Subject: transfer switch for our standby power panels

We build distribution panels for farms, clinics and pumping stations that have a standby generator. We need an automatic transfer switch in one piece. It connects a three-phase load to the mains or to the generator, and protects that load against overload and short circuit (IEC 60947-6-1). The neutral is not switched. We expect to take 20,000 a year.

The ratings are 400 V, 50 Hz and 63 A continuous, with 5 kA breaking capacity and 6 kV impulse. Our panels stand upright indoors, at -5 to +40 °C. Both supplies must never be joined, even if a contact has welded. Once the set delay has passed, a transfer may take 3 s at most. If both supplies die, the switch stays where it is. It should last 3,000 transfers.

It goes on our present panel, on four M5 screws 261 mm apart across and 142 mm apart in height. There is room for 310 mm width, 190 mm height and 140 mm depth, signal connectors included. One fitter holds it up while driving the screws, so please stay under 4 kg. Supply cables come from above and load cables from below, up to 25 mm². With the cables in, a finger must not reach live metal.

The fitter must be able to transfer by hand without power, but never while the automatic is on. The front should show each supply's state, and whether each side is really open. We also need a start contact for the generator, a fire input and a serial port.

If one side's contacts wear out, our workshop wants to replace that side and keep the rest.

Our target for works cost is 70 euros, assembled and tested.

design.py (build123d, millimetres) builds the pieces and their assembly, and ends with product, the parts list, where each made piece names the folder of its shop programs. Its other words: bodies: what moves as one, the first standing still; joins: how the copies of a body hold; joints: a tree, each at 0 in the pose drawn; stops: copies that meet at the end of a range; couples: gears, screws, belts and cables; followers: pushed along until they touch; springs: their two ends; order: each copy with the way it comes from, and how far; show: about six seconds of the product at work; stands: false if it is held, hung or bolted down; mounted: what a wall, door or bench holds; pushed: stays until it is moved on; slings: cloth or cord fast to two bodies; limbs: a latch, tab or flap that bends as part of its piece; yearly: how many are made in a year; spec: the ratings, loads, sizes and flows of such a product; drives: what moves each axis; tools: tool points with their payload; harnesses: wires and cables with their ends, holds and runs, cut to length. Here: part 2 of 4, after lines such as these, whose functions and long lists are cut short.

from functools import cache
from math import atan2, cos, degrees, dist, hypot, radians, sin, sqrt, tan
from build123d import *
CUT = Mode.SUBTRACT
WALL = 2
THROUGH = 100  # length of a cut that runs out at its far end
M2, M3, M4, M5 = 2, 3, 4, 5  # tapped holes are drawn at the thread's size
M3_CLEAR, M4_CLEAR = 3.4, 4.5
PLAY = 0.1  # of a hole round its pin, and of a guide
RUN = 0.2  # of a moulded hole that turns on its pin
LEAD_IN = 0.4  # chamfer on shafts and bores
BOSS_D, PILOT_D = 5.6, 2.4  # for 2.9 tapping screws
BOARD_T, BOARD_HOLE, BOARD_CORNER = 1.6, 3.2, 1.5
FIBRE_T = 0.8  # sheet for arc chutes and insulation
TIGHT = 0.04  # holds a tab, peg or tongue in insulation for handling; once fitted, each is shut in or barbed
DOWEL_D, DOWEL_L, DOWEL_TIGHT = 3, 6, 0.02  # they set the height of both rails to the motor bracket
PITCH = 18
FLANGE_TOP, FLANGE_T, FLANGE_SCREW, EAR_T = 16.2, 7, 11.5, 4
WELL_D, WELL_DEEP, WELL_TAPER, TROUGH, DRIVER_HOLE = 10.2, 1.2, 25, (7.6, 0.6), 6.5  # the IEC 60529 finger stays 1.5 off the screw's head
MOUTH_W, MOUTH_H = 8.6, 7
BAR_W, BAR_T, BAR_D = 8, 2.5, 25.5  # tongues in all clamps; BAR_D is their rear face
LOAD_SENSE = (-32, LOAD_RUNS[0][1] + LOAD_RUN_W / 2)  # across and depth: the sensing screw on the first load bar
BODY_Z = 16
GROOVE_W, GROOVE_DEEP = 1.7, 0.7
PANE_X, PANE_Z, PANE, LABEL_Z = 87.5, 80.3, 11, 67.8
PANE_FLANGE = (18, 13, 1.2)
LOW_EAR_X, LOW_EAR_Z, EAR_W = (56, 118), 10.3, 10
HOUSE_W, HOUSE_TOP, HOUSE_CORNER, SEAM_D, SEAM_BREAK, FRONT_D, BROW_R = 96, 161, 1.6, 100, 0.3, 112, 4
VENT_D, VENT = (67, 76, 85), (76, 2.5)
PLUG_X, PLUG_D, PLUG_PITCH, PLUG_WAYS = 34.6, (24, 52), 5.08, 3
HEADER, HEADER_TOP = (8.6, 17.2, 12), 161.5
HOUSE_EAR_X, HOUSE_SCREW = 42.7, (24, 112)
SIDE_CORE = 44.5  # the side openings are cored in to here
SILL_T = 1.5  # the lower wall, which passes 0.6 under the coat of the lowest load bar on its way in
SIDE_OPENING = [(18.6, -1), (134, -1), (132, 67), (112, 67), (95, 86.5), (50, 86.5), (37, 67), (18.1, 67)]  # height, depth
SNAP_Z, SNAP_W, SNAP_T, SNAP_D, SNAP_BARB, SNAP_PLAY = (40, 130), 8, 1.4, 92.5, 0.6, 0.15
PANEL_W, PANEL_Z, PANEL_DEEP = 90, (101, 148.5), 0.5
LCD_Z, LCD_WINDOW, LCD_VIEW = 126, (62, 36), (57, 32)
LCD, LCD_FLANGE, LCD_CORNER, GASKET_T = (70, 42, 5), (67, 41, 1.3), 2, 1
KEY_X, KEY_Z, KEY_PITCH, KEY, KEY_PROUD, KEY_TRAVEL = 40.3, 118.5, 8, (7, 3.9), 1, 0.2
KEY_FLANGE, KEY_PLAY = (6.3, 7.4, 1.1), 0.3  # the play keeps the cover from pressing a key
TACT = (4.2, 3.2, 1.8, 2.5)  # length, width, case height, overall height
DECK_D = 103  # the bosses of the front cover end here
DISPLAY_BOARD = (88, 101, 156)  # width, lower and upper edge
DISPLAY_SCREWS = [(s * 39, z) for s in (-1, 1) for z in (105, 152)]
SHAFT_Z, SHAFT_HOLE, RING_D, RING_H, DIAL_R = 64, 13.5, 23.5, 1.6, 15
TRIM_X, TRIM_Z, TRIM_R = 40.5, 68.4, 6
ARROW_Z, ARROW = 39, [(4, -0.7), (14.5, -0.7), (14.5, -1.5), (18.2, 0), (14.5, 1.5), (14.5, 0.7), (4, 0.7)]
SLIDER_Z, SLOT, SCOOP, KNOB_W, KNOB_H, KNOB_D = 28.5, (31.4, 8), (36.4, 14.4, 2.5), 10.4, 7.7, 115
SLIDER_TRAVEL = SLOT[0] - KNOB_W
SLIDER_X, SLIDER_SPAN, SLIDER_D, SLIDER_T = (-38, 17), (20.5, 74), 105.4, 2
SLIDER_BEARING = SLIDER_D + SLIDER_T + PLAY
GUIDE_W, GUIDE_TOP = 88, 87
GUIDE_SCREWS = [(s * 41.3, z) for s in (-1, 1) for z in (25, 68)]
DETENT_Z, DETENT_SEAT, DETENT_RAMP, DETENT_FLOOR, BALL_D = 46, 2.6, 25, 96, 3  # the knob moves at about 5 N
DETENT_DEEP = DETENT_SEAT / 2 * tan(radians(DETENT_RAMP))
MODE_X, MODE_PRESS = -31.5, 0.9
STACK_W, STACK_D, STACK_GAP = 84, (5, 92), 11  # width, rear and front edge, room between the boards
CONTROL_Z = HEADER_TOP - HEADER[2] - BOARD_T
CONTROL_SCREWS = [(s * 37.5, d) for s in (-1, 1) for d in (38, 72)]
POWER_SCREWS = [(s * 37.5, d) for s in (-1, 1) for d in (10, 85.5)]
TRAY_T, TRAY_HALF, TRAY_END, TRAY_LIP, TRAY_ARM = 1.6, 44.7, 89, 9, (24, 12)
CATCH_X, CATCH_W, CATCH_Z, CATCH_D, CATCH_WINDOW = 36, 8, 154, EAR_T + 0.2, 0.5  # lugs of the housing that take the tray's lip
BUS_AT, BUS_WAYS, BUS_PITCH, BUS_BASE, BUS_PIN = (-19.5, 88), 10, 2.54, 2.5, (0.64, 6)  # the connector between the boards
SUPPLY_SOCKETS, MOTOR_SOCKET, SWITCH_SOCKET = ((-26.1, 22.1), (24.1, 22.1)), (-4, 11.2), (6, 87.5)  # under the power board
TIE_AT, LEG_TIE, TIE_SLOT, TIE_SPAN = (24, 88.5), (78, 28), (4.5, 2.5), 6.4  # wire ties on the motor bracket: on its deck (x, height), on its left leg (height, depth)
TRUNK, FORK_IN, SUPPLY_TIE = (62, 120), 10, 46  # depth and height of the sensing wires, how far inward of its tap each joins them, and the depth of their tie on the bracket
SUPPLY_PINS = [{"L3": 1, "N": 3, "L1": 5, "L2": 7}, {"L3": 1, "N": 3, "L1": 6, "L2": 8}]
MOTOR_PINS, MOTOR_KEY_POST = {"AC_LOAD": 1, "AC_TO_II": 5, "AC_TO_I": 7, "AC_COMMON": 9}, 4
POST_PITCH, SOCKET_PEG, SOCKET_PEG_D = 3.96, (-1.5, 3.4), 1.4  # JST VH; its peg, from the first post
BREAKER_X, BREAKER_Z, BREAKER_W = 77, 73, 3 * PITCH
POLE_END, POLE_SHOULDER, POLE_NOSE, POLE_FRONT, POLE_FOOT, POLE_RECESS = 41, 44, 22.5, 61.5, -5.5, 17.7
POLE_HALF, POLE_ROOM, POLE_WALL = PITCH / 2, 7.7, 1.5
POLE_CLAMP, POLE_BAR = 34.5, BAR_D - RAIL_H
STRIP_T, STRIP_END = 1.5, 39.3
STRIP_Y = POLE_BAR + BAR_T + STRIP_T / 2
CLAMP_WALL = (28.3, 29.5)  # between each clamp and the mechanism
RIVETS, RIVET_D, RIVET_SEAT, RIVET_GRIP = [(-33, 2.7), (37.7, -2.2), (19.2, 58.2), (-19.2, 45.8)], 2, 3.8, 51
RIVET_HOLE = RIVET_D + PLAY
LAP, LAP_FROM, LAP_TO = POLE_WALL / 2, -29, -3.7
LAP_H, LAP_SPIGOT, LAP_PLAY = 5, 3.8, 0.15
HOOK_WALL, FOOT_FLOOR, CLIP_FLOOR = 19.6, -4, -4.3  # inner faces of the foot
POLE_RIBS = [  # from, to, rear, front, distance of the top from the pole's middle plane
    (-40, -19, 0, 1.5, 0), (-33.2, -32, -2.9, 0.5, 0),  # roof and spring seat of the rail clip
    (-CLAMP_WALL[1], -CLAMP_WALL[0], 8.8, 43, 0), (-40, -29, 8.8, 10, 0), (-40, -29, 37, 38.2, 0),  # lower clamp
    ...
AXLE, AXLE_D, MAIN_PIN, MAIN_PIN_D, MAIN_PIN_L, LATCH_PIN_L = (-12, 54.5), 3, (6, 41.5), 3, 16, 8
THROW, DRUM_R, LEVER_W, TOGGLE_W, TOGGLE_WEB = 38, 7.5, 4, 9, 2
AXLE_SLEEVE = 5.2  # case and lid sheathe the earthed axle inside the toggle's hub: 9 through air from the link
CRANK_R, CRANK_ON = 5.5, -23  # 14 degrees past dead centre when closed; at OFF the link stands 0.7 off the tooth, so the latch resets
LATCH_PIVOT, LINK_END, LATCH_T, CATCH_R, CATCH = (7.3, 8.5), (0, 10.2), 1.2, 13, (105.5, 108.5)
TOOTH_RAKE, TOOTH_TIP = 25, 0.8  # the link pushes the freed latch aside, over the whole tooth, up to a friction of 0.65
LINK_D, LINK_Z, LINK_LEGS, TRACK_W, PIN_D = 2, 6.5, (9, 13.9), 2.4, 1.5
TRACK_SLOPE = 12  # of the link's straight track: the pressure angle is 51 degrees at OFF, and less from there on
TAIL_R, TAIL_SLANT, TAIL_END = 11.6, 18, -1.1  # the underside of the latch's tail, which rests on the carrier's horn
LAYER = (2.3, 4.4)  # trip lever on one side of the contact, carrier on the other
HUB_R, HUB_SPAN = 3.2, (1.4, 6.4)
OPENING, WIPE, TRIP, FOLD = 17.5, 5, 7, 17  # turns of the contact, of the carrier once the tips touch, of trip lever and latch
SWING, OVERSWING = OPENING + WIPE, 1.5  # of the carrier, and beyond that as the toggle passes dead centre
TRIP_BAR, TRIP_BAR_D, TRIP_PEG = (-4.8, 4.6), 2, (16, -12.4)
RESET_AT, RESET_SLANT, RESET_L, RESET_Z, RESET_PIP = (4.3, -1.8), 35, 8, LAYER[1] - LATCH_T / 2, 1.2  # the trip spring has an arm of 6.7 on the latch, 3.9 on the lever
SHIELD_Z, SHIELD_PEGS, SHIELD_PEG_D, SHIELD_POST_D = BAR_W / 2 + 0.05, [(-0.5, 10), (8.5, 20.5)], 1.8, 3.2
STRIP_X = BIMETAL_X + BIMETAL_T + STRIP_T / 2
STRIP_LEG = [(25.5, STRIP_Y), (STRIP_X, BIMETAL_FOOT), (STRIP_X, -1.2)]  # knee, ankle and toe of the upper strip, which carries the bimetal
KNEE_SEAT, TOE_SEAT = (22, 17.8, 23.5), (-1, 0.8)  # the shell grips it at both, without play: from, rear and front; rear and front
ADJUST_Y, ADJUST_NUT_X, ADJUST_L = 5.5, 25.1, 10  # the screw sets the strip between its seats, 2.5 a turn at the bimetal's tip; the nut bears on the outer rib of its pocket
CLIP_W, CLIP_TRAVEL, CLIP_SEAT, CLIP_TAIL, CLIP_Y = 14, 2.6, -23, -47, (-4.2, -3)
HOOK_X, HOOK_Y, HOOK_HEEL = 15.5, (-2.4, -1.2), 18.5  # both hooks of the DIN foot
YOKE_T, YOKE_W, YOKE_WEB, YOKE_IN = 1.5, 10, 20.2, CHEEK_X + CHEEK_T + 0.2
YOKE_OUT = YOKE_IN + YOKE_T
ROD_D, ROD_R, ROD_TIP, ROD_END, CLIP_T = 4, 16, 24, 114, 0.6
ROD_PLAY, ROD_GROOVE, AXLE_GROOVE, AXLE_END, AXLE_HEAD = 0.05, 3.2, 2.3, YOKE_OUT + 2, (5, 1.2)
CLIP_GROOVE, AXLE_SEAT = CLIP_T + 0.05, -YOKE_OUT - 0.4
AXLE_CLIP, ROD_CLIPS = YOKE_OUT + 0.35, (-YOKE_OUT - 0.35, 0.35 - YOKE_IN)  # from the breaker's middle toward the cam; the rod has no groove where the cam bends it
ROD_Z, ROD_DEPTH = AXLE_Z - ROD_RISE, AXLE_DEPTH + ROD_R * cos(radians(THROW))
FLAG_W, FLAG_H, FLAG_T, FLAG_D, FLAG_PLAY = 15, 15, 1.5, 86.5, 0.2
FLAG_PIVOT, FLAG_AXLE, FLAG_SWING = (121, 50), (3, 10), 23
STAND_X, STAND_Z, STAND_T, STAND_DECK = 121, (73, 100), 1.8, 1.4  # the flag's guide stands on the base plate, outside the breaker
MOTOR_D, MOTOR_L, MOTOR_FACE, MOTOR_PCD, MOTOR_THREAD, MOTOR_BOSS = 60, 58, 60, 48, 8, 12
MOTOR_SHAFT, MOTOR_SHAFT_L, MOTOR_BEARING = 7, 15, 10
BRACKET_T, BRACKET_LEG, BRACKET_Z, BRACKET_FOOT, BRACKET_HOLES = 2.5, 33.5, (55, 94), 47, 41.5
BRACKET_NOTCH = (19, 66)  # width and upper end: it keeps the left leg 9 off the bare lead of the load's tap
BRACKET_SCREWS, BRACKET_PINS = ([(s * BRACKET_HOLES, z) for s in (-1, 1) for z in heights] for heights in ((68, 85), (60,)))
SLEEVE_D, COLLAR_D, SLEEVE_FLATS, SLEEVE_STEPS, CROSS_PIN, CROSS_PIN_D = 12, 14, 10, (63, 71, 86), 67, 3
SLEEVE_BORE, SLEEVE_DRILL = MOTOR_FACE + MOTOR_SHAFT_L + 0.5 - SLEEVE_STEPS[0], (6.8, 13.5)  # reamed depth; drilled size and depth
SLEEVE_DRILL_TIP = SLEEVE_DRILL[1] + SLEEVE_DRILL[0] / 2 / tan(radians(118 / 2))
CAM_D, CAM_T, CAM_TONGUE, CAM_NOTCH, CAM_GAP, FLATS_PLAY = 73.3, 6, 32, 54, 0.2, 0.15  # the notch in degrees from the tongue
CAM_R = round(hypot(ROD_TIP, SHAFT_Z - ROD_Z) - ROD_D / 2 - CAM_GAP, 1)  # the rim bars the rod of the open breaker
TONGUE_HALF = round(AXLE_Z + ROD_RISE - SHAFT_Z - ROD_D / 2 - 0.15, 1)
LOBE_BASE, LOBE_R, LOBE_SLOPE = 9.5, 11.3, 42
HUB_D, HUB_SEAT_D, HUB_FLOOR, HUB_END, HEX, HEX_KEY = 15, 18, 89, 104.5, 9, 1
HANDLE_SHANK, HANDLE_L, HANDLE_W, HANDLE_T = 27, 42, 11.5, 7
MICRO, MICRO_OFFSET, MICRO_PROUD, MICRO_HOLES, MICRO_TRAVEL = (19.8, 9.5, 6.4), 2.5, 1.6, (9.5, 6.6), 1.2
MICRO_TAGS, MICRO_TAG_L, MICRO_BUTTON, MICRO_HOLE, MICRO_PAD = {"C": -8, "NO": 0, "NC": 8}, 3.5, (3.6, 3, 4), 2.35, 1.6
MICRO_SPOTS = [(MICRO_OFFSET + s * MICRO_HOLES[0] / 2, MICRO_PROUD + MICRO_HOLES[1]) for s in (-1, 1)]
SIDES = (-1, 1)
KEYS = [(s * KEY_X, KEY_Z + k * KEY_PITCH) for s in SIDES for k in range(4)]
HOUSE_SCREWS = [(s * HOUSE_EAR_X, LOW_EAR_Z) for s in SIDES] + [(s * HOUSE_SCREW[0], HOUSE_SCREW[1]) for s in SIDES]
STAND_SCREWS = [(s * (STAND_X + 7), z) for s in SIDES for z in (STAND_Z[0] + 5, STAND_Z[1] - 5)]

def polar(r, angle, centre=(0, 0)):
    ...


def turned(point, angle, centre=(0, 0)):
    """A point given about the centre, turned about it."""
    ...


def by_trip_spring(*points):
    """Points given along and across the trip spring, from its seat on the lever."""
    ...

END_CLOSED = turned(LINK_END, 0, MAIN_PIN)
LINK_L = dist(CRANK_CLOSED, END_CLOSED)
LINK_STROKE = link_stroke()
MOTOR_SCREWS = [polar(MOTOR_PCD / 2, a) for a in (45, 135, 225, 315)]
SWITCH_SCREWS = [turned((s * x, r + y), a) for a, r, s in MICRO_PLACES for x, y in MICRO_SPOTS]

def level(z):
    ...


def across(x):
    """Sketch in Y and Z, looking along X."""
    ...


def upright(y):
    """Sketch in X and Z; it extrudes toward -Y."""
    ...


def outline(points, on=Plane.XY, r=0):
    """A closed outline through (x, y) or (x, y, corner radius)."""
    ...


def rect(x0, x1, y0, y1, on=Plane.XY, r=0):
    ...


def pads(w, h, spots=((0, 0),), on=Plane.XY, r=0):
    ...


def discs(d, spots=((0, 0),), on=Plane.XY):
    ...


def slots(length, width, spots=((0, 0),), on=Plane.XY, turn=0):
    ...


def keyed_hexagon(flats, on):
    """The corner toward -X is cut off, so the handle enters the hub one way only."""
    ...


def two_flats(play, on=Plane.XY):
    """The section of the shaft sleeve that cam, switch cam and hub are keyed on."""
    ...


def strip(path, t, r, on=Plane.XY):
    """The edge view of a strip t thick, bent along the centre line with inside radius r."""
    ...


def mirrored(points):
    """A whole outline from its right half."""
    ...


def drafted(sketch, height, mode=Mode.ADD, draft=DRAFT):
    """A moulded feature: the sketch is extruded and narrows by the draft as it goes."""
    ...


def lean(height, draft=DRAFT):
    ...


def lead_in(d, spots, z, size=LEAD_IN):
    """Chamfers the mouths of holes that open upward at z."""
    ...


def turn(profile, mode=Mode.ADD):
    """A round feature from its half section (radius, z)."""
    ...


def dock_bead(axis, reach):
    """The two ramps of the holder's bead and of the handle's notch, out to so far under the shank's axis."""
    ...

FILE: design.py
def make_position_window():
    pane, bevel, hollow, hollow_deep, hollow_draft = PANE - PLAY, 0.4, 8.6, 1.5, 5
    with BuildPart() as part:
        extrude(pads(pane, pane), WALL)
        chamfer(part.edges().group_by(Axis.Z)[-1], bevel)
        extrude(pads(*PANE_FLANGE[:2], r=0.6), -PANE_FLANGE[2])  # flange and hollow
        drafted(pads(hollow, hollow, on=level(-PANE_FLANGE[2]), r=0.6), hollow_deep, CUT, hollow_draft)
    return part.part


def under_flag_guide():
    """The room under a guide's deck and under its boss."""
    with BuildPart() as part:
        drafted(rect(PANE_X - FLAG_W, STAND_X, STAND_Z[0] - 1.5, STAND_Z[1] + 5), FLAG_D - FLAG_PLAY - STAND_DECK)
        drafted(pads(24, 20, [(FLAG_PIVOT[0], FLAG_PIVOT[1] - 5)]), FLAG_D - FLAG_AXLE[1])
    return part.part


def make_right_flag_guide():
    """A stand with a boss for the flag's axle. Its deck shows in the window unless the breaker is fully open"""
    (low, high), top, corner, toe, gusset_h, rib_h = STAND_Z, FLAG_D - FLAG_PLAY, 1, STAND_X + 12, 76, 5
    deck, wall, edge, brow = level(top - STAND_DECK), STAND_X - lean(top), PANE_X - FLAG_W / 2, high - 2
    boss_d, web_t, bay = 5.8, 3.2, (100, low + 2.5)  # the bay in the deck clears the flag's blade
    with BuildPart() as part:
        drafted(rect(STAND_X - WALL, STAND_X + STAND_T, low, high), top)
        drafted(rect(STAND_X + STAND_T - web_t, STAND_X + STAND_T, FLAG_PIVOT[1], high), top)
        drafted(discs(boss_d, [FLAG_PIVOT], level(FLAG_D - FLAG_AXLE[1])), FLAG_AXLE[1])
        drafted(rect(STAND_X, toe, low, high), EAR_T)
        add(under_flag_guide(), mode=CUT)
        with BuildPart():
            drafted(pads(2 * (toe - STAND_X), STAND_T + lean(gusset_h), [(toe - WALL, (low + high) / 2)], level(EAR_T)), gusset_h)
            extrude(outline([(STAND_X + 1, EAR_T), (toe - corner, EAR_T), (STAND_X, gusset_h)], upright(high)), high - low, mode=Mode.INTERSECT)
        extrude(outline([(edge, low), (bay[0] - 3, low), bay, (wall, bay[1], 0), (wall, brow, 0), (edge, brow)], deck, corner), STAND_DECK)
        drafted(rect(PANE_X, STAND_X, brow - 2 * STAND_DECK, brow - STAND_DECK, deck), -rib_h)
        drafted(discs(FLAG_AXLE[0] + RUN, [FLAG_PIVOT], level(FLAG_D)), -FLAG_AXLE[1], CUT)
        lead_in(FLAG_AXLE[0] + RUN, [FLAG_PIVOT], FLAG_D)
        extrude(discs(M4_CLEAR, STAND_SCREWS[2:]), EAR_T, mode=CUT)
    return part.part


def make_left_flag_guide():
    with BuildPart() as part:
        add(make_right_flag_guide())
        mirror(about=Plane.YZ, mode=Mode.REPLACE)
    return part.part


def make_right_flag():
    """A vane, as at OFF. The yoke rod lifts its blade, and then holds it aside with its end face. Its weight drops it back, so if it sticks it shows closed. Arm and blade are"""
    tine, blade, corner = 2.2, (7.1, 23), 1
    arm = [(2.6, -2.6, 2.5), (2.6, 1, 2), (-14, 20.2), (-26.5, 28.5, 0), (-30, 24.5, 0), (-9.5, 2, 4), (-2, -2.6, 2.5)]
    pivot = Plane(origin=FLAG_PIVOT)
    with BuildPart() as part:
        extrude(pads(FLAG_W, FLAG_H, [(PANE_X, PANE_Z)], r=corner), FLAG_T)
        extrude(outline(arm, pivot, corner), FLAG_T)
        drafted(discs(FLAG_AXLE[0], on=pivot), -FLAG_AXLE[1])
        reach, side = ROD_DEPTH - FLAG_T - FLAG_D, ROD_END - FLAG_PIVOT[0] + tine / 2 - PLAY
        drafted(slots(blade[1] - blade[0] + tine, tine, [(side, sum(blade) / 2)], pivot.rotated((0, 0, FLAG_SWING)), 90), reach)
    return part.part


def make_left_flag():
    with BuildPart() as part:
        add(make_right_flag())
        mirror(about=Plane.YZ, mode=Mode.REPLACE)
    return part.part


def housing_room():
    inner = HOUSE_W / 2 - WALL
    with BuildPart() as part:
        drafted(rect(-inner, inner, BODY_Z + SILL_T, HOUSE_TOP - WALL, level(SEAM_D), HOUSE_CORNER), WALL - SEAM_D)
    return part.part


def make_centre_housing():
    """A tub that opens to the front; its floor and sides are cut away for drive, yokes and bars."""
    half, inner = HOUSE_W / 2, HOUSE_W / 2 - WALL
    ear_w, ear_l, ear_z = 8.4, 13, LOW_EAR_Z + 1.8
    floor_opening = [(half, SIDE_OPENING[0][0]), (half, 126), (33, HOUSE_SCREW[1] - 7, 3)]
    bar_opening = [(PITCH + 8, -1), (PITCH + 7, BAR_D + 8, 1)]
    snap_hole, snap_at = (SNAP_W + 0.4, 3.2), SNAP_D - 1.55
    header_hole = [size + 0.6 for size in HEADER[:2]]
    with BuildPart() as part:
        drafted(rect(-half, half, BODY_Z, HOUSE_TOP, level(SEAM_D), HOUSE_CORNER), -SEAM_D)
        drafted(pads(ear_w, ear_l, [(s * HOUSE_EAR_X, ear_z) for s in SIDES], level(EAR_T), 1.5), -EAR_T)
        add(housing_room(), mode=CUT)
        extrude(outline(mirrored(floor_opening)), WALL, mode=CUT)
        for s in SIDES:
            extrude(outline(SIDE_OPENING, across(s * SIDE_CORE)), 2 * s * WALL, mode=CUT)
            extrude(pads(*snap_hole, [(z, snap_at) for z in SNAP_Z], across(s * (inner - WALL / 2))), 2 * s * WALL, mode=CUT)
        extrude(slots(*VENT, [(0, d) for d in VENT_D], upright(HOUSE_TOP)), 2 * WALL, mode=CUT)
        extrude(pads(*header_hole, [(s * PLUG_X, d) for s in SIDES for d in PLUG_D], upright(HOUSE_TOP)), 2 * WALL, mode=CUT)
        extrude(slots(*VENT, [(0, d) for d in VENT_D[1:]], upright(BODY_Z)), -2 * WALL, mode=CUT)  # air inlet
        extrude(outline(mirrored(bar_opening), upright(BODY_Z)), -2 * WALL, mode=CUT)
        extrude(discs(M4_CLEAR, HOUSE_SCREWS), EAR_T, mode=CUT)
        for s in SIDES:  # a lug for the tray's lip, over a window in the floor
            left, right, wall = s * CATCH_X - CATCH_W / 2, s * CATCH_X + CATCH_W / 2, HOUSE_TOP - WALL
            extrude(rect(left, right, CATCH_Z, wall, level(CATCH_D)), WALL)
            extrude(rect(left - CATCH_WINDOW, right + CATCH_WINDOW, CATCH_Z - CATCH_WINDOW, wall - lean(SEAM_D - EAR_T - WALL / 2)), CATCH_D, mode=CUT)
    return part.part


def make_front_cover():
    edge, panel_r, window_r, ring_slope, trim_w, key_gap = 1, 4.5, 3, 55, 1.5, 0.4
    arc_w, arc_gap, end_tick, off_tick = 2, 10, (3.2, 1.5), (4.4, 1.6)  # the dial round the hand socket
    backing_t, rim, shaft_rim = 1.8, 1.2, 1.5  # walls behind scoop, slot and hand socket
    keeper, keeper_z, tab_x, tab_t = (12, 1.2), SLIDER_SPAN[1] + 4, 25, 1.2  # rib over the mode switch, tabs under the housing's top
    half, inner, face, back = HOUSE_W / 2, HOUSE_W / 2 - WALL, level(FRONT_D), level(FRONT_D - WALL)
    bearing, root = SLIDER_BEARING - (FRONT_D - WALL), inner - SNAP_PLAY
    tab = [(4, FRONT_D - 1.5), (3.8, SEAM_D - 2.5), (2.6, SEAM_D - 2.5), (WALL + PLAY, SEAM_D), (1.5, SEAM_D), (1.5, FRONT_D - 3)]  # below the top, depth
    arm = [(root - SNAP_T - 0.2, FRONT_D - 1), (root - SNAP_T, SNAP_D - 2.8), (root - 0.5, SNAP_D - 2.8), (inner + SNAP_BARB, SNAP_D - 0.5),
           (inner + SNAP_BARB, SNAP_D), (root, SNAP_D), (root, SEAM_D), (inner + 0.5, SEAM_D), (inner + 0.5, FRONT_D - 1)]
    scoop_r = (SCOOP[0] ** 2 / 4 + SCOOP[2] ** 2) / (2 * SCOOP[2])
    scoop_axis = [(0, FRONT_D - SCOOP[2] + scoop_r)]
    with BuildPart() as room:
        drafted(rect(-inner, inner, BODY_Z + WALL, HOUSE_TOP - WALL, level(SEAM_D)), FRONT_D - WALL - SEAM_D)
        fillet(room.edges().group_by(Axis.Z)[-1].sort_by(Axis.Y)[-1], BROW_R - WALL)
    with BuildPart() as backing:
        extrude(discs(2 * (scoop_r + backing_t), scoop_axis, upright(SLIDER_Z)), SCOOP[1] / 2 + rim, both=True)
        split(bisect_by=back, keep=Keep.BOTTOM)
    with BuildSketch(face) as dial:
        with Locations((0, SHAFT_Z)):
            Circle(DIAL_R + arc_w / 2)
            Circle(DIAL_R - arc_w / 2, mode=CUT)
            Rectangle(THROUGH, THROUGH, align=(Align.CENTER, Align.MIN), mode=CUT)
            Rectangle(arc_gap, THROUGH, mode=CUT)
        with Locations(*[(s * DIAL_R, SHAFT_Z) for s in SIDES]):
            RectangleRounded(*end_tick, PANEL_DEEP)
        with Locations((0, SHAFT_Z - DIAL_R)):
            Rectangle(*off_tick)
    with BuildPart() as part:
        drafted(rect(-half, half, BODY_Z, HOUSE_TOP, level(SEAM_D)), FRONT_D - SEAM_D)
        fillet(part.edges().group_by(Axis.Z)[-1].sort_by(Axis.Y)[-1], BROW_R)
        fillet(part.edges().filter_by_position(Axis.Z, SEAM_D + edge, FRONT_D + edge), edge)
        chamfer(part.edges().group_by(Axis.Z)[0], SEAM_BREAK)
        add(room.part, mode=CUT)
        # face: key panel, ring, dial, arrows and trim grooves
        extrude(rect(-PANEL_W / 2, PANEL_W / 2, *PANEL_Z, face, panel_r), -PANEL_DEEP, mode=CUT)
        drafted(discs(RING_D, [(0, SHAFT_Z)], face), RING_H, draft=ring_slope)
        extrude(dial.sketch, -PANEL_DEEP, mode=CUT)
        for s in SIDES:
            extrude(outline([(s * x, ARROW_Z + y) for x, y in ARROW], face), -PANEL_DEEP, mode=CUT)
            extrude(strip([(s * TRIM_X, BODY_Z - edge), (s * TRIM_X, TRIM_Z), (s * (half + edge), TRIM_Z)], trim_w, TRIM_R, face), -GROOVE_DEEP, mode=CUT)
        # what the slider bears on, its scoop, and the openings
        add(backing.part)
        drafted(pads(SLOT[0] + 2 * rim, SLOT[1] + 2 * rim, [(0, SLIDER_Z)], back, edge), bearing)
        drafted(discs(SHAFT_HOLE + 2 * shaft_rim, [(0, SHAFT_Z)], back), bearing)
        extrude(discs(2 * scoop_r, scoop_axis, upright(SLIDER_Z)), SCOOP[1] / 2, both=True, mode=CUT)
        drafted(pads(SLOT[0] + PLAY, SLOT[1] + PLAY, [(0, SLIDER_Z)], face), SLIDER_D - FRONT_D, CUT)
        drafted(discs(SHAFT_HOLE, [(0, SHAFT_Z)], level(FRONT_D + RING_H)), SLIDER_D - FRONT_D - RING_H, CUT)
        extrude(pads(*LCD_WINDOW, [(0, LCD_Z)], face, window_r), -WALL, mode=CUT)
        extrude(slots(KEY[0] + key_gap, KEY[1] + key_gap, KEYS, face, 90), -WALL, mode=CUT)
        # bosses, keeper, tabs and snap arms
        drafted(discs(BOSS_D, DISPLAY_SCREWS + GUIDE_SCREWS, back), DECK_D - FRONT_D + WALL)
        drafted(discs(PILOT_D, DISPLAY_SCREWS + GUIDE_SCREWS, level(DECK_D)), FRONT_D - WALL - DECK_D, CUT)
        extrude(pads(*keeper, [(MODE_X + MICRO_OFFSET, keeper_z)], back), DECK_D + MICRO[2] - FRONT_D + WALL)
        for s in SIDES:
            extrude(outline([(HOUSE_TOP - below, d) for below, d in tab], across(s * tab_x)), tab_t / 2, both=True)
        for s in SIDES:
            for z in SNAP_Z:
                extrude(outline([(s * x, d) for x, d in arm], upright(z)), SNAP_W / 2, both=True)
    return part.part


def make_display_window():
    gap, corner, bevel = 0.4, 2.8, 1.2
    with BuildPart() as part:
        extrude(pads(LCD_WINDOW[0] - gap, LCD_WINDOW[1] - gap, r=corner), WALL - PANEL_DEEP)
        chamfer(part.edges().group_by(Axis.Z)[-1], bevel)
        extrude(pads(*LCD_FLANGE[:2], r=LCD_CORNER), -LCD_FLANGE[2])
    return part.part


def make_display_gasket():
    """Keeps dust from between display and window, which squeeze it by 30%."""
    with BuildPart() as part:
        extrude(pads(*LCD_FLANGE[:2], r=LCD_CORNER), GASKET_T)
        extrude(pads(*LCD_VIEW, r=LCD_CORNER / 2), GASKET_T, mode=CUT)
    return part.part


def make_key():
    edge, stem, flange = 0.6, 2.4, level(-KEY_PLAY)
    with BuildPart() as part:
        extrude(slots(*KEY, on=flange, turn=90), KEY_PLAY + WALL + KEY_PROUD)
        fillet(part.edges().group_by(Axis.Z)[-1], edge)
        extrude(pads(*KEY_FLANGE[:2], on=flange, r=edge), -KEY_FLANGE[2])  # flange and stem
        drafted(discs(stem), DECK_D + TACT[3] - FRONT_D + WALL)
    return part.part


def make_mode_slider():
    """Knob, shutter over the hand socket and cam for the mode switch in one piece, as at automatic."""
    shoulder, ridge_foot, ridge_top, corner = 5, 4, 1.2, 1
    ramp, hollow, hollow_deep, hollow_draft = (4, 1.8), (5.6, 4.4), 5.5, 10
    (left, right), (low, high) = SLIDER_X, SLIDER_SPAN
    knob, ridge = -SLIDER_TRAVEL / 2, KNOB_D - SLIDER_D
    grip = mirrored([(KNOB_W, 0), (KNOB_W, shoulder), (ridge_foot, shoulder, corner), (ridge_top, ridge, ridge_top)])
    with BuildPart() as part:
        drafted(pads(KNOB_W, KNOB_H, [(knob, SLIDER_Z)], level(SLIDER_T)), ridge)
        extrude(outline([(knob + p[0], *p[1:]) for p in grip], upright(SLIDER_Z)), SLOT[1], both=True, mode=Mode.INTERSECT)
        extrude(outline([(left, low, corner), (right, low, corner), (right, high, corner), (left + ramp[0], high), (left, high - ramp[1])]), SLIDER_T)
        drafted(pads(*hollow, [(knob, SLIDER_Z)]), hollow_deep, CUT, hollow_draft)
        extrude(discs(SHAFT_HOLE, [(-SLIDER_TRAVEL, SHAFT_Z)]), SLIDER_T, mode=CUT)
        with Locations((0, DETENT_Z), (-SLIDER_TRAVEL, DETENT_Z)):
            Cone(DETENT_SEAT / 2, 0, DETENT_DEEP, align=(Align.CENTER, Align.CENTER, Align.MIN), mode=CUT)
    return part.part


def make_slider_guide():
    """Keeps the slider against the front cover, stops the hub from being bent aside, and carries detent and mode switch"""
    (low, high), runner, well = SLIDER_SPAN, SLIDER_D - PLAY - DECK_D, DETENT_FLOOR - DECK_D
    runner_l, runner_w, runner_z = 74, 1.4, (low + 2, DETENT_Z + 6, high - 1.8)
    fence_t, fence_end, fence_start = 1.5, 38, -17  # the upper fence leaves room for the mode switch
    collar_d, well_d, well_bore, well_floor, peg_d, peg_l, hub_gap = 6, 6.2, BALL_D + 0.25, 1.5, MICRO_HOLE - 0.02, 5, 0.6
    with BuildPart() as part:
        extrude(rect(-GUIDE_W / 2, GUIDE_W / 2, low - fence_t - 2 * PLAY, GUIDE_TOP, r=1.5), -WALL)
        drafted(pads(runner_l, runner_w, [(0, z) for z in runner_z]), runner)
        drafted(rect(-fence_end, fence_end, low - PLAY - fence_t, low - PLAY), runner + SLIDER_T)
        drafted(rect(fence_start, fence_end, high + PLAY, high + PLAY + fence_t), runner + SLIDER_T)
        drafted(discs(collar_d, [(0, DETENT_Z)]), runner)
        drafted(discs(well_d, [(0, DETENT_Z)]), well - well_floor)
        drafted(discs(well_bore, [(0, DETENT_Z)], level(runner)), well - runner, CUT)
        extrude(discs(BOARD_HOLE, GUIDE_SCREWS), -WALL, mode=CUT)
        extrude(discs(HUB_D + 2 * hub_gap, [(0, SHAFT_Z)]), -WALL, mode=CUT)
        drafted(discs(peg_d, [(MODE_X + x, high - MODE_PRESS + y) for x, y in MICRO_SPOTS]), peg_l)
    return part.part


def make_display_board():
    with BuildPart() as part:
        extrude(rect(-DISPLAY_BOARD[0] / 2, DISPLAY_BOARD[0] / 2, *DISPLAY_BOARD[1:], r=BOARD_CORNER), BOARD_T)
        extrude(discs(BOARD_HOLE, DISPLAY_SCREWS), BOARD_T, mode=CUT)
    return part.part


def stack_board(screws, way):
    with BuildPart() as part:
        extrude(rect(-STACK_W / 2, STACK_W / 2, *(way * d for d in STACK_D), r=BOARD_CORNER), BOARD_T)
        extrude(discs(BOARD_HOLE, [(x, way * d) for x, d in screws]), BOARD_T, mode=CUT)
    return part.part


def make_control_board():
    return stack_board(CONTROL_SCREWS, -1)


def make_power_board():  # fitted with its parts downward
    sockets = zip((*SUPPLY_SOCKETS, MOTOR_SOCKET), (*SUPPLY_PINS, MOTOR_PINS))
    pegs = [(x - (max(pins.values()) - 1) * POST_PITCH / 2 + SOCKET_PEG[0], y + SOCKET_PEG[1]) for (x, y), pins in sockets]
    with BuildPart() as part:
        add(stack_board(POWER_SCREWS, 1))
        extrude(discs(SOCKET_PEG_D, pegs), BOARD_T, mode=CUT)
    return part.part


def make_board_carrier():
    """A tray between the two boards, on two arms and a back wall; built upright, with the control board at z = 0"""
    mid, screw, arm = level(-STACK_GAP / 2), HOUSE_SCREW[1] - CONTROL_Z, TRAY_HALF - WALL / 2 - PLAY
    foot, foot_x, arm_t, boss = screw - 6, HOUSE_SCREW[0] + 7, WALL + 0.2, BOSS_D + 0.2
    knee, lip_end, bus_gap, rest, rest_x = 8, 30, 1.4, (1.4, 4.5), (-18, 0, 18)  # the rests lie behind the sockets
    pilot, pilot_floor, post_d = 7, 1.3, 3
    root, front = EAR_T + lean(-STACK_GAP / 2 - screw - EAR_T), -TRAY_END - 1
    wall_section = [(-WALL, TRAY_LIP), (0.6 - root, TRAY_LIP), (0.15 - root, TRAY_LIP - 1), (-root, -STACK_GAP / 2), (lean(10) - EAR_T, foot), (-WALL, foot)]
    wall_face = mirrored([(arm, TRAY_LIP), (arm + 0.3, -STACK_GAP / 2), (arm, -TRAY_ARM[0]), (foot_x, foot, 2)])
    arm_face = [(-WALL, TRAY_LIP), (-knee, TRAY_LIP), (-lip_end, 0), (front, 0), (front, -TRAY_ARM[1]), (-knee, -TRAY_ARM[0]), (-WALL, -TRAY_ARM[0])]
    upper, lower = ([(x, -d) for x, d in screws] for screws in (CONTROL_SCREWS, POWER_SCREWS))
    with BuildPart() as wall:
        extrude(outline(wall_section, across(0)), TRAY_HALF, both=True)
        extrude(outline(wall_face, upright(0)), 2 * EAR_T, mode=Mode.INTERSECT)
        extrude(discs(M4_CLEAR, [(s * HOUSE_SCREW[0], screw) for s in SIDES], upright(0)), 2 * EAR_T, mode=CUT)
    with BuildPart() as part:
        for height in (STACK_GAP / 2 + TRAY_LIP, STACK_GAP / 2 - TRAY_ARM[0]):
            drafted(pads(arm_t, TRAY_END, [(s * arm, -TRAY_END / 2) for s in SIDES], mid), height)
        extrude(outline(arm_face, across(0)), HOUSE_W / 2, both=True, mode=Mode.INTERSECT)
        add(wall.part)
        extrude(rect(-arm, arm, PLAY - TRAY_END, -WALL, mid), TRAY_T / 2, both=True)
        extrude(pads(BUS_WAYS * BUS_PITCH + bus_gap, 2 * BUS_PITCH + bus_gap, [(BUS_AT[0], -BUS_AT[1])], mid, 0.6), TRAY_T, both=True, mode=CUT)
        drafted(pads(*rest, [(x, -STACK_D[0] - 0.5) for x in rest_x], mid), -STACK_GAP / 2)
        for spots, way in ((upper, 1), (lower, -1)):
            drafted(discs(boss, spots, mid), way * STACK_GAP / 2)
            drafted(discs(boss, spots, mid), way * (STACK_GAP / 2 - pilot - pilot_floor))
        drafted(discs(post_d, lower[::2], mid), STACK_GAP / 2)  # under the rear edge of the control board
        for spots, way in ((upper, 1), (lower, -1)):
            drafted(discs(PILOT_D, spots, mid.offset(way * STACK_GAP / 2)), -way * pilot, CUT)
    return part.part


# ---------------------------------------------------------------- drive
def make_motor_bracket():
    bend, apron = BRACKET_T / 2, (27, -25, 6)  # the deck's corner beyond the lower motor screws: x, y, radius
    low, high = (z - SHAFT_Z for z in BRACKET_Z)
    pins = [(x, z - SHAFT_Z) for x, z in BRACKET_PINS]
    foot, web, deck = BRACKET_T / 2, MOTOR_FACE + BRACKET_T / 2, level(MOTOR_FACE)
    hat = [(-BRACKET_FOOT, foot), (-BRACKET_LEG, foot), (-BRACKET_LEG, web), (BRACKET_LEG, web), (BRACKET_LEG, foot), (BRACKET_FOOT, foot)]
    with BuildPart() as part:
        extrude(strip(hat, BRACKET_T, bend, upright(high)), high - low)
        extrude(outline(mirrored([(apron[0], low), apron]), deck), BRACKET_T)
        extrude(discs(MOTOR_BOSS + 2 * PLAY, on=deck), BRACKET_T, mode=CUT)
        extrude(discs(M4_CLEAR, MOTOR_SCREWS, deck), BRACKET_T, mode=CUT)
        extrude(discs(M2, SWITCH_SCREWS, deck), BRACKET_T, mode=CUT)
        extrude(discs(M4_CLEAR, [(x, z - SHAFT_Z) for x, z in BRACKET_SCREWS]), BRACKET_T, mode=CUT)
        extrude(discs(DOWEL_D + PLAY, pins[:1]), BRACKET_T, mode=CUT)
        extrude(slots(DOWEL_D + 1, DOWEL_D + PLAY, pins[1:]), BRACKET_T, mode=CUT)
        extrude(slots(*TIE_SLOT, [(high - TIE_SPAN, SUPPLY_TIE)], across(0), 90), BRACKET_FOOT, both=True, mode=CUT)
        extrude(slots(*TIE_SLOT, [(s * TIE_AT[0] + k * TIE_SPAN / 2, TIE_AT[1] - SHAFT_Z) for s in SIDES for k in SIDES], deck, 90), BRACKET_T, mode=CUT)
        extrude(slots(*TIE_SLOT, [(LEG_TIE[0] - SHAFT_Z, LEG_TIE[1] + k * TIE_SPAN / 2) for k in SIDES], across(-BRACKET_LEG)), BRACKET_T, both=True, mode=CUT)
        extrude(pads(2 * (BRACKET_NOTCH[1] - BRACKET_Z[0]), BRACKET_NOTCH[0], [(low, LOAD_SENSE[1])], across(-BRACKET_LEG), 4), BRACKET_T, both=True, mode=CUT)
    return part.part


def make_shaft_sleeve():
    rear, shoulder, end = (d - SLEEVE_STEPS[0] for d in SLEEVE_STEPS)
    bore, drilled, deep = MOTOR_SHAFT / 2, SLEEVE_DRILL[0] / 2, SLEEVE_DRILL[1]
    with BuildPart() as part:
        extrude(discs(COLLAR_D), shoulder)
        extrude(two_flats(0, level(shoulder)), end - shoulder)
        turn([(SLEEVE_D / 2 - LEAD_IN, end), (SLEEVE_D / 2 + LEAD_IN, end - 2 * LEAD_IN), (SLEEVE_D / 2 + LEAD_IN, end)], CUT)
        turn([(0, rear), (bore + LEAD_IN, rear), (bore, LEAD_IN), (bore, SLEEVE_BORE), (drilled, SLEEVE_BORE), (drilled, deep), (0, SLEEVE_DRILL_TIP)], CUT)
        extrude(discs(M3), end, mode=CUT)
        extrude(discs(CROSS_PIN_D, [(0, CROSS_PIN - SLEEVE_STEPS[0])], across(0)), COLLAR_D, both=True, mode=CUT)
    return part.part


def make_cam():
    """One tongue closes either breaker, and the rim locks the other.

    The far flank of a wide notch pushes the toggles back over centre, from where their springs snap them open.
    At each end the gap in the back lets a screwdriver reach the limit switch.
    """
    notch_root, tongue_r, corner, gap_half, gap_root = 19, 3, 2, 9, 14
    notch = [(TONGUE_HALF, -notch_root, corner), (TONGUE_HALF, -2 * CAM_R, 0), (*polar(2 * CAM_R, CAM_NOTCH - 90), 0), (*polar(notch_root, CAM_NOTCH - 90), corner)]
    with BuildPart() as part:
        extrude(discs(2 * CAM_R), CAM_T)
        for s in SIDES:
            extrude(outline([(s * x, y, r) for x, y, r in notch]), CAM_T, mode=CUT)
        extrude(outline(mirrored([(TONGUE_HALF, -SLEEVE_D), (TONGUE_HALF, -CAM_TONGUE, tongue_r)])), CAM_T)
        extrude(rect(-gap_half, gap_half, gap_root, 2 * CAM_R, r=corner), CAM_T, mode=CUT)
        fillet(part.edges().filter_by(Axis.Z).filter_by(lambda edge: abs(hypot(edge.center().X, edge.center().Y) - CAM_R) < PLAY and abs(edge.center().Y) > 1), 1)
        extrude(two_flats(FLATS_PLAY), CAM_T, mode=CUT)
    return part.part


def make_switch_cam():
    """A cup over the sleeve's collar: it keeps the cross pin in, and its lobe works the three switches."""
    crest, flank, bore = (0.8, LOBE_R), 4.3, COLLAR_D + 0.4
    lobe = [polar(flank, -LOBE_SLOPE, crest), (*crest, 1)]
    height, collar = CAM_D - SLEEVE_STEPS[0], SLEEVE_STEPS[1] - SLEEVE_STEPS[0]
    with BuildPart() as part:
        drafted(discs(2 * LOBE_BASE), height)
        drafted(outline(mirrored(lobe)), height)
        drafted(discs(bore), collar, CUT)
        extrude(two_flats(FLATS_PLAY), height, mode=CUT)
    return part.part


def make_hub():
    """Sits on the sleeve's flats, clamps the cam, and has the socket for the handle. Its notch and the handle point with the cam's tongue."""
    root_d, socket, edge, root = HUB_D + 0.3, HEX + 0.4, 0.6, CAM_D + CAM_T
    seat, face, pointer = SLEEVE_STEPS[2] + 2 * PLAY - root, level(HUB_END - root).rotated((0, 0, -90)), [(4, -2), (6.7, 0), (4, 2)]
    collar = [(0, 0), (HUB_SEAT_D / 2, 0), (HUB_SEAT_D / 2 - 0.1, seat - 1, 2), (HUB_D / 2 - 0.5, seat + 3), (0, seat + 3)]
    with BuildPart() as part:
        drafted(discs(root_d), HUB_END - root)
        chamfer(part.edges().group_by(Axis.Z)[-1], edge)
        turn(collar)
        drafted(two_flats(2 * PLAY), seat, CUT)
        drafted(keyed_hexagon(socket, face), HUB_FLOOR - HUB_END, CUT)
        extrude(outline(pointer, face), -edge, mode=CUT)
        extrude(discs(M3_CLEAR), HUB_FLOOR - root, mode=CUT)
    return part.part


def make_handle():
    edge, wall, hollow_l, hollow_x, shank, core_d = 1.5, 2.5, 39, 25, HEX + 0.4, 4
    top, under = HANDLE_SHANK + HANDLE_T, level(HANDLE_SHANK)
    with BuildPart() as part:
        drafted(slots(HANDLE_L + HANDLE_W, HANDLE_W, [(HANDLE_L / 2, 0)], under), HANDLE_T)
        fillet(part.edges().group_by(Axis.Z)[-1], edge)
        drafted(slots(hollow_l, HANDLE_W - 2 * wall, [(hollow_x, 0)], under), HANDLE_T - wall, CUT)
        drafted(keyed_hexagon(shank, under), -HANDLE_SHANK)
        extrude(outline(dock_bead(0, HEX), across(0)), HEX, both=True, mode=CUT)
        drafted(discs(core_d, on=level(top)), -top, CUT)
    return part.part


def make_switch_pad():
    """Insulates a microswitch and its tags from the bracket."""
    length, hole = 14.5, 3
    with BuildPart() as part:
        extrude(pads(MICRO[0], length, [(MICRO_OFFSET, MICRO_PROUD + length / 2)], r=1), MICRO_PAD)
        extrude(discs(hole, MICRO_SPOTS), MICRO_PAD, mode=CUT)
    return part.part


def make_yoke():
    """A channel over the three toggles, on two arms; X is the axle, Z points to the rod."""
    bend, corner, relief, lip_end = 1, 4, 3, ROD_R - 0.5
    arm, web, lip = YOKE_IN + YOKE_T / 2, YOKE_WEB + YOKE_T / 2, YOKE_W / 2 + bend + YOKE_T / 2
    with BuildPart() as part:
        extrude(strip([(-arm, -YOKE_W / 2), (-arm, web), (arm, web), (arm, -YOKE_W / 2)], YOKE_T, bend, upright(0)), YOKE_W / 2, both=True)
        fillet(part.edges().filter_by(Axis.X).group_by(Axis.Z)[0], corner)
        extrude(strip([(-lip, lip_end), (-lip, web), (lip, web), (lip, lip_end)], YOKE_T, bend, across(0)), YOKE_IN - relief, both=True)
        extrude(discs(AXLE_D + PLAY, on=across(0)), YOKE_OUT, both=True, mode=CUT)
        extrude(discs(ROD_D, [(0, ROD_R)], across(0)), YOKE_OUT, both=True, mode=CUT)
    return part.part


def clip_groove(d, middle):
    """The seat of a DIN 6799 clip, beside an arm of the yoke."""
    near, far = (middle + s * CLIP_GROOVE / 2 for s in SIDES)
    turn([(d / 2, near), (d, near), (d, far), (d / 2, far)], CUT)


def make_yoke_rod():
    """Ties the three toggles to the yoke; its ball end reaches the cam."""
    r, tip, end = (ROD_D - ROD_PLAY) / 2, BREAKER_X - ROD_TIP, BREAKER_X - ROD_END
    with BuildPart() as part:
        turn([(0, end), (r - LEAD_IN, end), (r, end + LEAD_IN), (r, tip + r, r), (0, tip + r)])
        for middle in ROD_CLIPS:
            clip_groove(ROD_GROOVE, middle)
    return part.part


def make_axle():
    r, head, top = AXLE_D / 2, AXLE_HEAD[0] / 2, AXLE_SEAT - AXLE_HEAD[1]
    with BuildPart() as part:
        turn([(0, top), (head, top, LEAD_IN), (head, AXLE_SEAT), (r, AXLE_SEAT), (r, AXLE_END - LEAD_IN), (r - LEAD_IN, AXLE_END), (0, AXLE_END)])
        clip_groove(AXLE_GROOVE, AXLE_CLIP)
    return part.part


# ---------------------------------------------------------------- breaker pole
def pole_shape():
    with BuildPart() as part:
        drafted(outline([(-POLE_END, POLE_FOOT), (-POLE_RECESS, POLE_FOOT), (-POLE_RECESS, 0), (POLE_RECESS, 0),
                         (POLE_RECESS, HOOK_Y[1]), (HOOK_X, HOOK_Y[1]), (HOOK_X, HOOK_Y[0]), (HOOK_HEEL, POLE_FOOT),  # fixed hook of the DIN foot
                         (POLE_END, POLE_FOOT), (POLE_END, POLE_SHOULDER, 1), (POLE_NOSE, POLE_SHOULDER), (POLE_NOSE, POLE_FRONT, 1),
                         (-POLE_NOSE, POLE_FRONT, 1), (-POLE_NOSE, POLE_SHOULDER), (-POLE_END, POLE_SHOULDER, 1)]), -POLE_HALF)
    return part.part


def strip_seat(path, top, bottom):
    """A slot with a lead-in, whose draft closes on the upper strip's edge."""
    grow = lean(top + BAR_W / 2) - TIGHT / 2
    drafted(strip(path, STRIP_T + 2 * grow, STRIP_T - grow, level(top)), bottom - top, CUT)
    drafted(strip(path, STRIP_T + LEAD_IN, STRIP_T - LEAD_IN / 2, level(top)), -2 * LEAD_IN, CUT, 15)

@cache
def pole_half():
    """Half of a pole's shell; case and lid meet in the pole's middle plane."""
    rivet_boss, bar_slot_w, (knee_x, knee_rear, knee_front), wall = 6, TRIP_BAR_D + 0.8, KNEE_SEAT, sum(CLAMP_WALL) / 2
    mouth_y, vent_y, vent_half, driver_reach = (11, POLE_BAR + BAR_T + 1.2), (2.5, 8), 6, 10
    strip_way, strip_way_at, adjust_hole, adjust_from = (2.4, STRIP_T + 0.5), (-wall, STRIP_Y + 0.2), 3.3, 23
    flank_span, clip_play = (6, 12), 0.15
    end, nose, shoulder, front = (size - POLE_WALL for size in (POLE_END, POLE_NOSE, POLE_SHOULDER, POLE_FRONT))
    floor, outside, clip_wall = level(-POLE_ROOM), level(-POLE_HALF), -POLE_RECESS - POLE_WALL
    end_wall = {s: (s * (end - 0.3), s * (POLE_END + 1)) for s in SIDES}
    bar = [turned(TRIP_BAR, a, MAIN_PIN) for a in (-OVERSWING, SWING / 2, SWING + TRIP)]
    flanks = [turned((s * LEVER_W / 2, r), -s * THROW, AXLE) for s in SIDES for r in flank_span[::s]]
    with BuildSketch(outside) as bar_slot:
        SlotArc(Edge.make_three_point_arc(*bar), bar_slot_w)
    with BuildPart() as part:
        add(pole_shape())
        drafted(outline([(-end, CLIP_FLOOR), (clip_wall, CLIP_FLOOR), (clip_wall, POLE_WALL), (HOOK_WALL, POLE_WALL), (HOOK_WALL, FOOT_FLOOR), (end, FOOT_FLOOR),
                         (end, shoulder), (nose, shoulder), (nose, front), (-nose, front), (-nose, shoulder), (-end, shoulder)]), -POLE_ROOM, CUT)
        for *sides, top in POLE_RIBS:
            drafted(rect(*sides, floor), POLE_ROOM - top)
        drafted(discs(SHIELD_POST_D, SHIELD_PEGS, floor), POLE_ROOM - SHIELD_Z - FIBRE_T)
        extrude(discs(SHIELD_PEG_D, SHIELD_PEGS, floor), POLE_ROOM - SHIELD_Z)
        # seat of the upper strip's knee, which keeps the clamp's forces from the bimetal
        drafted(outline([(knee_x, knee_rear), (wall, knee_rear), (wall, knee_front), (knee_x + 1, knee_front, 3)], floor), POLE_ROOM)
        strip_seat([(CLAMP_WALL[0] - PLAY, STRIP_Y), *STRIP_LEG[:2]], 0, -POLE_ROOM)
        strip_seat([(POLE_CLAMP, STRIP_Y), (CLAMP_WALL[0] - 1, STRIP_Y)], 0, -(BAR_W + PLAY) / 2)
        # rivets, the sleeve that the toggle turns on, main pin and trip bar
        drafted(discs(rivet_boss, RIVETS, floor), POLE_ROOM)
        extrude(discs(RIVET_SEAT, RIVETS, outside), (BREAKER_W - RIVET_GRIP) / 2, mode=CUT)
        drafted(discs(AXLE_SLEEVE, [AXLE], floor), POLE_ROOM - TOGGLE_WEB / 2 - RUN)
        extrude(discs(AXLE_D + RUN, [AXLE]), -POLE_HALF, mode=CUT)
        extrude(discs(2 * HUB_R, [MAIN_PIN], floor), POLE_ROOM - HUB_SPAN[1] - PLAY)
        extrude(discs(MAIN_PIN_D, [MAIN_PIN]), -(MAIN_PIN_L + PLAY) / 2, mode=CUT)
        extrude(bar_slot.sketch, POLE_HALF - POLE_ROOM, mode=CUT)
        # the toggle's opening, whose flanks stop it
        drafted(outline(flanks), -TOGGLE_W / 2 - 2 * PLAY, CUT)
        # clamps: way for the lower strip, mouths, ways for the screwdriver
        drafted(pads(*strip_way, [strip_way_at]), -(BAR_W + PLAY) / 2, CUT)
        for s in SIDES:
            drafted(rect(*end_wall[s], *mouth_y), -MOUTH_W / 2, CUT)
            extrude(discs(DRIVER_HOLE, [(s * POLE_CLAMP, 0)], upright(POLE_SHOULDER + 1)), driver_reach, mode=CUT)
        # gas vent, way to the calibration screw, and the guides of the rail clip's hook and tail
        drafted(rect(*end_wall[-1], *vent_y), -vent_half, CUT)
        extrude(discs(adjust_hole, [(ADJUST_Y, 0)], across(adjust_from)), THROUGH, mode=CUT)
        drafted(rect(clip_wall - 0.5, 1 - POLE_RECESS, CLIP_FLOOR, HOOK_Y[1] + clip_play), -CLIP_W / 2 - clip_play, CUT)
        drafted(rect(*end_wall[-1], CLIP_FLOOR, CLIP_Y[1] + clip_play), -CLIP_W / 2 - clip_play, CUT)
    return part.part


def lap_joint(play, reach):
    """The lip along the foot's inner face; reach: how far it goes on into the room."""
    rear, near, start, end = POLE_WALL - LAP - play, HOOK_WALL - LAP - play, LAP_FROM - play, LAP_TO - play
    return outline([(start, rear), (near, rear), (near, end), (HOOK_WALL + reach, end), (HOOK_WALL + reach, POLE_WALL + reach), (start, POLE_WALL + reach)])


def make_pole_case():
    """Its spigots stand higher than its lip, so they find the lid first. The walls of the link's track also back the carrier."""
    track_wall, track_h, spare, toe_end = 1.6, POLE_ROOM - LAYER[1] - 0.15, 0.5, 23.4
    floor, track, run, lip = level(-POLE_ROOM), [polar(-LINK_STROKE / 2, TRACK_SLOPE, END_CLOSED)], LINK_STROKE + 2 * spare + TRACK_W, LAP_H - 2 * LEAD_IN
    with BuildPart() as part:
        add(pole_half())
        drafted(slots(run + 2 * track_wall, TRACK_W + 2 * track_wall, track, floor, TRACK_SLOPE), track_h)
        drafted(slots(run, TRACK_W, track, floor.offset(track_h), TRACK_SLOPE), -track_h, CUT)
        drafted(lap_joint(0, 0), lip)
        # seat of the upper strip's toe, about which the calibration screw tilts the bimetal
        drafted(rect(HOOK_WALL - LAP / 2, toe_end + 1, *TOE_SEAT, floor), POLE_ROOM)
        drafted(rect(HOOK_WALL - LAP / 2, toe_end, *TOE_SEAT, floor), POLE_ROOM + lip)
        strip_seat([STRIP_LEG[1], (STRIP_X, LAP_TO)], lip, -(BAR_W + PLAY) / 2)
        drafted(discs(LAP_SPIGOT, RIVETS), LAP_H - PLAY)
        drafted(discs(RIVET_HOLE + 2 * lean(LAP_H + POLE_ROOM), RIVETS, level(LAP_H)), -LAP_H - POLE_HALF, CUT)
    return part.part


def make_pole_lid():
    socket, pin_hole = LAP_SPIGOT + 2 * LAP_PLAY, MAIN_PIN_D + PLAY
    with BuildPart() as part:
        add(pole_half())
        drafted(lap_joint(LAP_PLAY, 0.5), LEAD_IN - LAP_H, CUT)
        drafted(discs(socket, RIVETS), -LAP_H, CUT)
        lead_in(socket, RIVETS, 0, 0.3)
        extrude(discs(RIVET_HOLE, RIVETS), -POLE_HALF, mode=CUT)
        extrude(discs(pin_hole, [MAIN_PIN]), -(MAIN_PIN_L + PLAY) / 2, mode=CUT)
        lead_in(pin_hole, [MAIN_PIN], -HUB_SPAN[1] - PLAY)
        mirror(about=Plane.XY, mode=Mode.REPLACE)
    return part.part


def make_toggle():
    """The pole's handle, about its axle, with the lever along Y. Its hollow hub turns on the sleeves of case and lid."""
    eye_d, rim, hub_d, hub_bore, hub_end, boss_half = 7.2, 1.7, 7.6, AXLE_SLEEVE + 0.3, POLE_ROOM - 0.15, 2.4
    crank = polar(CRANK_R, CRANK_ON + THROW)
    with BuildPart() as part:
        for s in SIDES:
            side = s * TOGGLE_W / 2
            drafted(discs(2 * DRUM_R), side)
            drafted(pads(LEVER_W, ROD_R, [(0, ROD_R / 2)]), side)
            drafted(discs(eye_d, [(0, ROD_R)]), side)
            drafted(discs(2 * (DRUM_R - rim), on=level(side)), s * TOGGLE_WEB / 2 - side, CUT)
            drafted(discs(hub_d), s * hub_end)
        drafted(rect(0, DRUM_R - rim / 2, -boss_half, boss_half, Plane.XY.rotated((0, 0, CRANK_ON + THROW))), TOGGLE_W / 2)
        for s in SIDES:
            drafted(discs(hub_bore, on=level(s * hub_end)), s * (TOGGLE_WEB / 2 - hub_end), CUT)
            drafted(discs(hub_bore + LEAD_IN, on=level(s * hub_end)), -s * LEAD_IN, CUT, 30)
        extrude(discs(AXLE_D + RUN), POLE_HALF, both=True, mode=CUT)
        extrude(discs(ROD_D - ROD_PLAY + RUN, [(0, ROD_R)]), POLE_HALF, both=True, mode=CUT)
        extrude(discs(LINK_D + PLAY, [crank]), POLE_HALF, both=True, mode=CUT)
    return part.part


def make_link():
    """A wire staple from the toggle's crank; its long leg runs in the case's track. It pushes the latch's tooth, and pulls the carrier's horn."""
    with BuildPart() as part:
        with BuildLine(Plane.XZ):
            FilletPolyline((0, -LINK_LEGS[0]), (0, 0), (LINK_L, 0), (LINK_L, -LINK_LEGS[1]), radius=LINK_D)
        sweep(discs(LINK_D, on=level(-LINK_LEGS[0])))
    return part.part


def make_latch():
    """The link pushes just beside its pivot, so the tooth lifts off once the trip lever lets go of the tail.

    The heel stops it while the tail still lies against the face of the lever's hook, so the hook can't get under the tail.
    """
    eye_d, belly, arm_w, seat_half, pip = 4.2, 9.65, 2.3, 1.5, RESET_PIP / 2
    heel_l, heel_at, heel_w = 4, 229, 24
    tooth = [(LINK_D / 2 / cos(radians(TOOTH_RAKE)) - lean(y - LINK_END[1], TOOTH_RAKE), y, r) for y, r in ((TAIL_R, 0.4), (belly, TOOTH_TIP))]
    heel = [(LATCH_PIVOT[0] - 1, belly), LATCH_PIVOT, (*polar(heel_l, heel_at, LATCH_PIVOT), 0.3), (*polar(heel_l, heel_at + heel_w, LATCH_PIVOT), 0.6)]
    arm = by_trip_spring((RESET_L, 3.6, 0.6), (RESET_L, pip), (RESET_L - RESET_PIP, pip, 0.4), (RESET_L - RESET_PIP, -pip, 0.4), (RESET_L, -pip),
                         (RESET_L, -seat_half), (RESET_L + arm_w, -seat_half, 1), (RESET_L + arm_w, 7.4, 2))
    tail = [(1.5, CATCH_R + 0.4, 6), polar(CATCH_R, CATCH[0]), polar(CATCH_R, CATCH[1]), turned((TAIL_END, TAIL_R), TAIL_SLANT), (-lean(TAIL_R, TAIL_SLANT / 2), TAIL_R)]
    with BuildPart() as part:
        extrude(discs(eye_d, [LATCH_PIVOT]), LATCH_T)
        extrude(outline(tooth + heel + arm + tail), LATCH_T)
        extrude(discs(PIN_D + PLAY, [LATCH_PIVOT]), LATCH_T, mode=CUT)
    return part.part
